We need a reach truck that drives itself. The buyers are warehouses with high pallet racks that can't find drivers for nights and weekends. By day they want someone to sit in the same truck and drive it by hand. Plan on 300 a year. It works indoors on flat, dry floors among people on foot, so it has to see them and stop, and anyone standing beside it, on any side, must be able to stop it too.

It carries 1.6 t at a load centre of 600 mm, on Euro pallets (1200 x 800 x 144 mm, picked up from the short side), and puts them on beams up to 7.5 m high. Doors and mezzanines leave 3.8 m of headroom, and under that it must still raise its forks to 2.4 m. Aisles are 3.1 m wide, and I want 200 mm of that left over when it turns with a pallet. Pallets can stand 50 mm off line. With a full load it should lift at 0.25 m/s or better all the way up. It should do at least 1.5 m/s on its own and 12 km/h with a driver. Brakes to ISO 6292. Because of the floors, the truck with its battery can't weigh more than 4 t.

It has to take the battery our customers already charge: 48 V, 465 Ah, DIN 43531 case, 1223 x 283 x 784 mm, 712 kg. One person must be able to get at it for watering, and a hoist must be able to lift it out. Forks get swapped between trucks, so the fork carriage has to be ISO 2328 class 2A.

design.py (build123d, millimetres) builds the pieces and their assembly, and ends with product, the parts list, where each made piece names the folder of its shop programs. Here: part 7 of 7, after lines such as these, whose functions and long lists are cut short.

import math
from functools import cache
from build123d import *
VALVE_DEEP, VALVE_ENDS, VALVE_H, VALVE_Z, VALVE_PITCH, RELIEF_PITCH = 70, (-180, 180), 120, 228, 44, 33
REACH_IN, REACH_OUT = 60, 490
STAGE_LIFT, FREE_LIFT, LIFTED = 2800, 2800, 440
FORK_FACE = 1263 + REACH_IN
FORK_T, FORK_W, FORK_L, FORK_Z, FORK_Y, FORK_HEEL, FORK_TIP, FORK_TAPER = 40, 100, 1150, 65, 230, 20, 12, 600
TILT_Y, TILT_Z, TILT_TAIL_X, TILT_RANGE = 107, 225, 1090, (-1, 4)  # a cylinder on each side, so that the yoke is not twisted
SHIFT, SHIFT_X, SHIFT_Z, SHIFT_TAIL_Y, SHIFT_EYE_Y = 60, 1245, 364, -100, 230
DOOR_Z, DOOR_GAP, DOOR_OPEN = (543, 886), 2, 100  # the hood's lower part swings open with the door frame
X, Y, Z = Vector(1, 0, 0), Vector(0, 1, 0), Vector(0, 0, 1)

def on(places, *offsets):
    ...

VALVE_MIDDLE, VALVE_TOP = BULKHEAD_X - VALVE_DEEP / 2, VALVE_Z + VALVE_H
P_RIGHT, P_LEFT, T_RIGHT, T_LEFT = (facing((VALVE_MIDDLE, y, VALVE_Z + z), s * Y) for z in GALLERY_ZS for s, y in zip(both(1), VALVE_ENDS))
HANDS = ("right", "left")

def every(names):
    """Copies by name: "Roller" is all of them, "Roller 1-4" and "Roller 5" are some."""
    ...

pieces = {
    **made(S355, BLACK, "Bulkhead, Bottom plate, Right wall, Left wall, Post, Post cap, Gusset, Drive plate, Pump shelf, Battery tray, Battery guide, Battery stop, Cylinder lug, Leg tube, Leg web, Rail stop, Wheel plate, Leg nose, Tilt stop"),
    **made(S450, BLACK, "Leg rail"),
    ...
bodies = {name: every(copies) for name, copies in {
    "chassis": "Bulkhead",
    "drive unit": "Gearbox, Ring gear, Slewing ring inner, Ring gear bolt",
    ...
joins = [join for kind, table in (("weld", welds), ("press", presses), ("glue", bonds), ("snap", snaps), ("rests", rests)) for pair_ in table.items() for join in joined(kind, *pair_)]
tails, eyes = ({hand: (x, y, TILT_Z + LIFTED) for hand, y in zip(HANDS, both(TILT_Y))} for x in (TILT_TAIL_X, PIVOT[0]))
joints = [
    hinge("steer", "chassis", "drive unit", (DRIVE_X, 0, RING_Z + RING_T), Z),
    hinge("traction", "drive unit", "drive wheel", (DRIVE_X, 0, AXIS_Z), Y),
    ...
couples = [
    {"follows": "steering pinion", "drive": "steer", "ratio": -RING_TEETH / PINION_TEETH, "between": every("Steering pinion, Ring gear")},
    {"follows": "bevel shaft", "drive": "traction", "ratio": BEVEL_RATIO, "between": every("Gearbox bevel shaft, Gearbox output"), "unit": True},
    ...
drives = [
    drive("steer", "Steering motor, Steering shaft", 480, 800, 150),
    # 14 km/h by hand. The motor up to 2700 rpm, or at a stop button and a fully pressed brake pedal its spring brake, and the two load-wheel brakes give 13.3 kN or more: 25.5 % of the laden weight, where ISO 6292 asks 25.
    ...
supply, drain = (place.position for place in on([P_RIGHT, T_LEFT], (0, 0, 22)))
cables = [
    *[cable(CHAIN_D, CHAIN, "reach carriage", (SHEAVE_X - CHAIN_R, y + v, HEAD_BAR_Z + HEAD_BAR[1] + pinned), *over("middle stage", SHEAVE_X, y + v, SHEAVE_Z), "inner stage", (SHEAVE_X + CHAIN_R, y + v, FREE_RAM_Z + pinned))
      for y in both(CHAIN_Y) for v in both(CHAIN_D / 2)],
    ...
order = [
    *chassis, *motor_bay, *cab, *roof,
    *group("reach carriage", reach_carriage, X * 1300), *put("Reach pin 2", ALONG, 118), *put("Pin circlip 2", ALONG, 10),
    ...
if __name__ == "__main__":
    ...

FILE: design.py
    product = {
        "name": "Automated reach truck 1.6 t",
        "yearly": 300,
        "pieces": pieces,
        "bodies": bodies,
        "joins": joins,
        "joints": joints,
        "stops": [{"joint": "door", "at": DOOR_OPEN, "between": every("Door eye 1, Panel block 3")}, {"joint": "door", "at": 0, "between": every("Door skirt, Panel block 4")}],
        "loops": [{"between": [f"{hand} tilt rod", "yoke"], "at": list(eyes[hand]), "axis": list(Y)} for hand in HANDS],
        "couples": couples,
        "drives": drives,
        "tools": [{"on": "Fork-1", "at": [FORK_FACE + 600, 0, FORK_Z + LIFTED], "payload_kg": 1600}],
        "rolls": {"along": list(X), "wheels": [["traction", "Drive tyre-1"], ["right load wheel", "Load tyre-1"], ["left load wheel", "Load tyre-2"]]},
        "cables": cables,
        "order": order,
        "carries": [{"on": every("Fork"), "newtons": 15700}, {"on": every("Seat"), "newtons": 1000}],
        "spec": {
            "grams": 3590000,
            "volts": 48,
            "flows": [{"of": "hydraulic oil", "bar": 250, "in": list(on([P_RIGHT], (0, 0, 18))[0].position), "out": [VALVE_MIDDLE, VALVE_ENDS[1] - 14, supply.Z], "bore": 6}],  # the pressure gallery, past every valve
        },
        "show": [
            {"move": {"steer": 90}, "seconds": 0.6},
            {"move": {"steer": 0, "roll": 600}, "seconds": 1},
            {"move": {"free lift": (FREE_LIFT - LIFTED) / 2}, "seconds": 1.2},
            {"move": {"main lift": 1500}, "seconds": 1},
            {"move": {"reach": REACH_OUT, "sideshift": SHIFT}, "seconds": 1},
            {"move": {"tilt": TILT_RANGE[1], "main lift": 1550}, "seconds": 0.5},
            {"move": {"reach": 0, "sideshift": 0}, "seconds": 0.8},
            {"move": {"main lift": 0}, "seconds": 0.8},
            {"move": {"free lift": 0, "tilt": 0, "roll": 0}, "seconds": 1},
        ],
    }
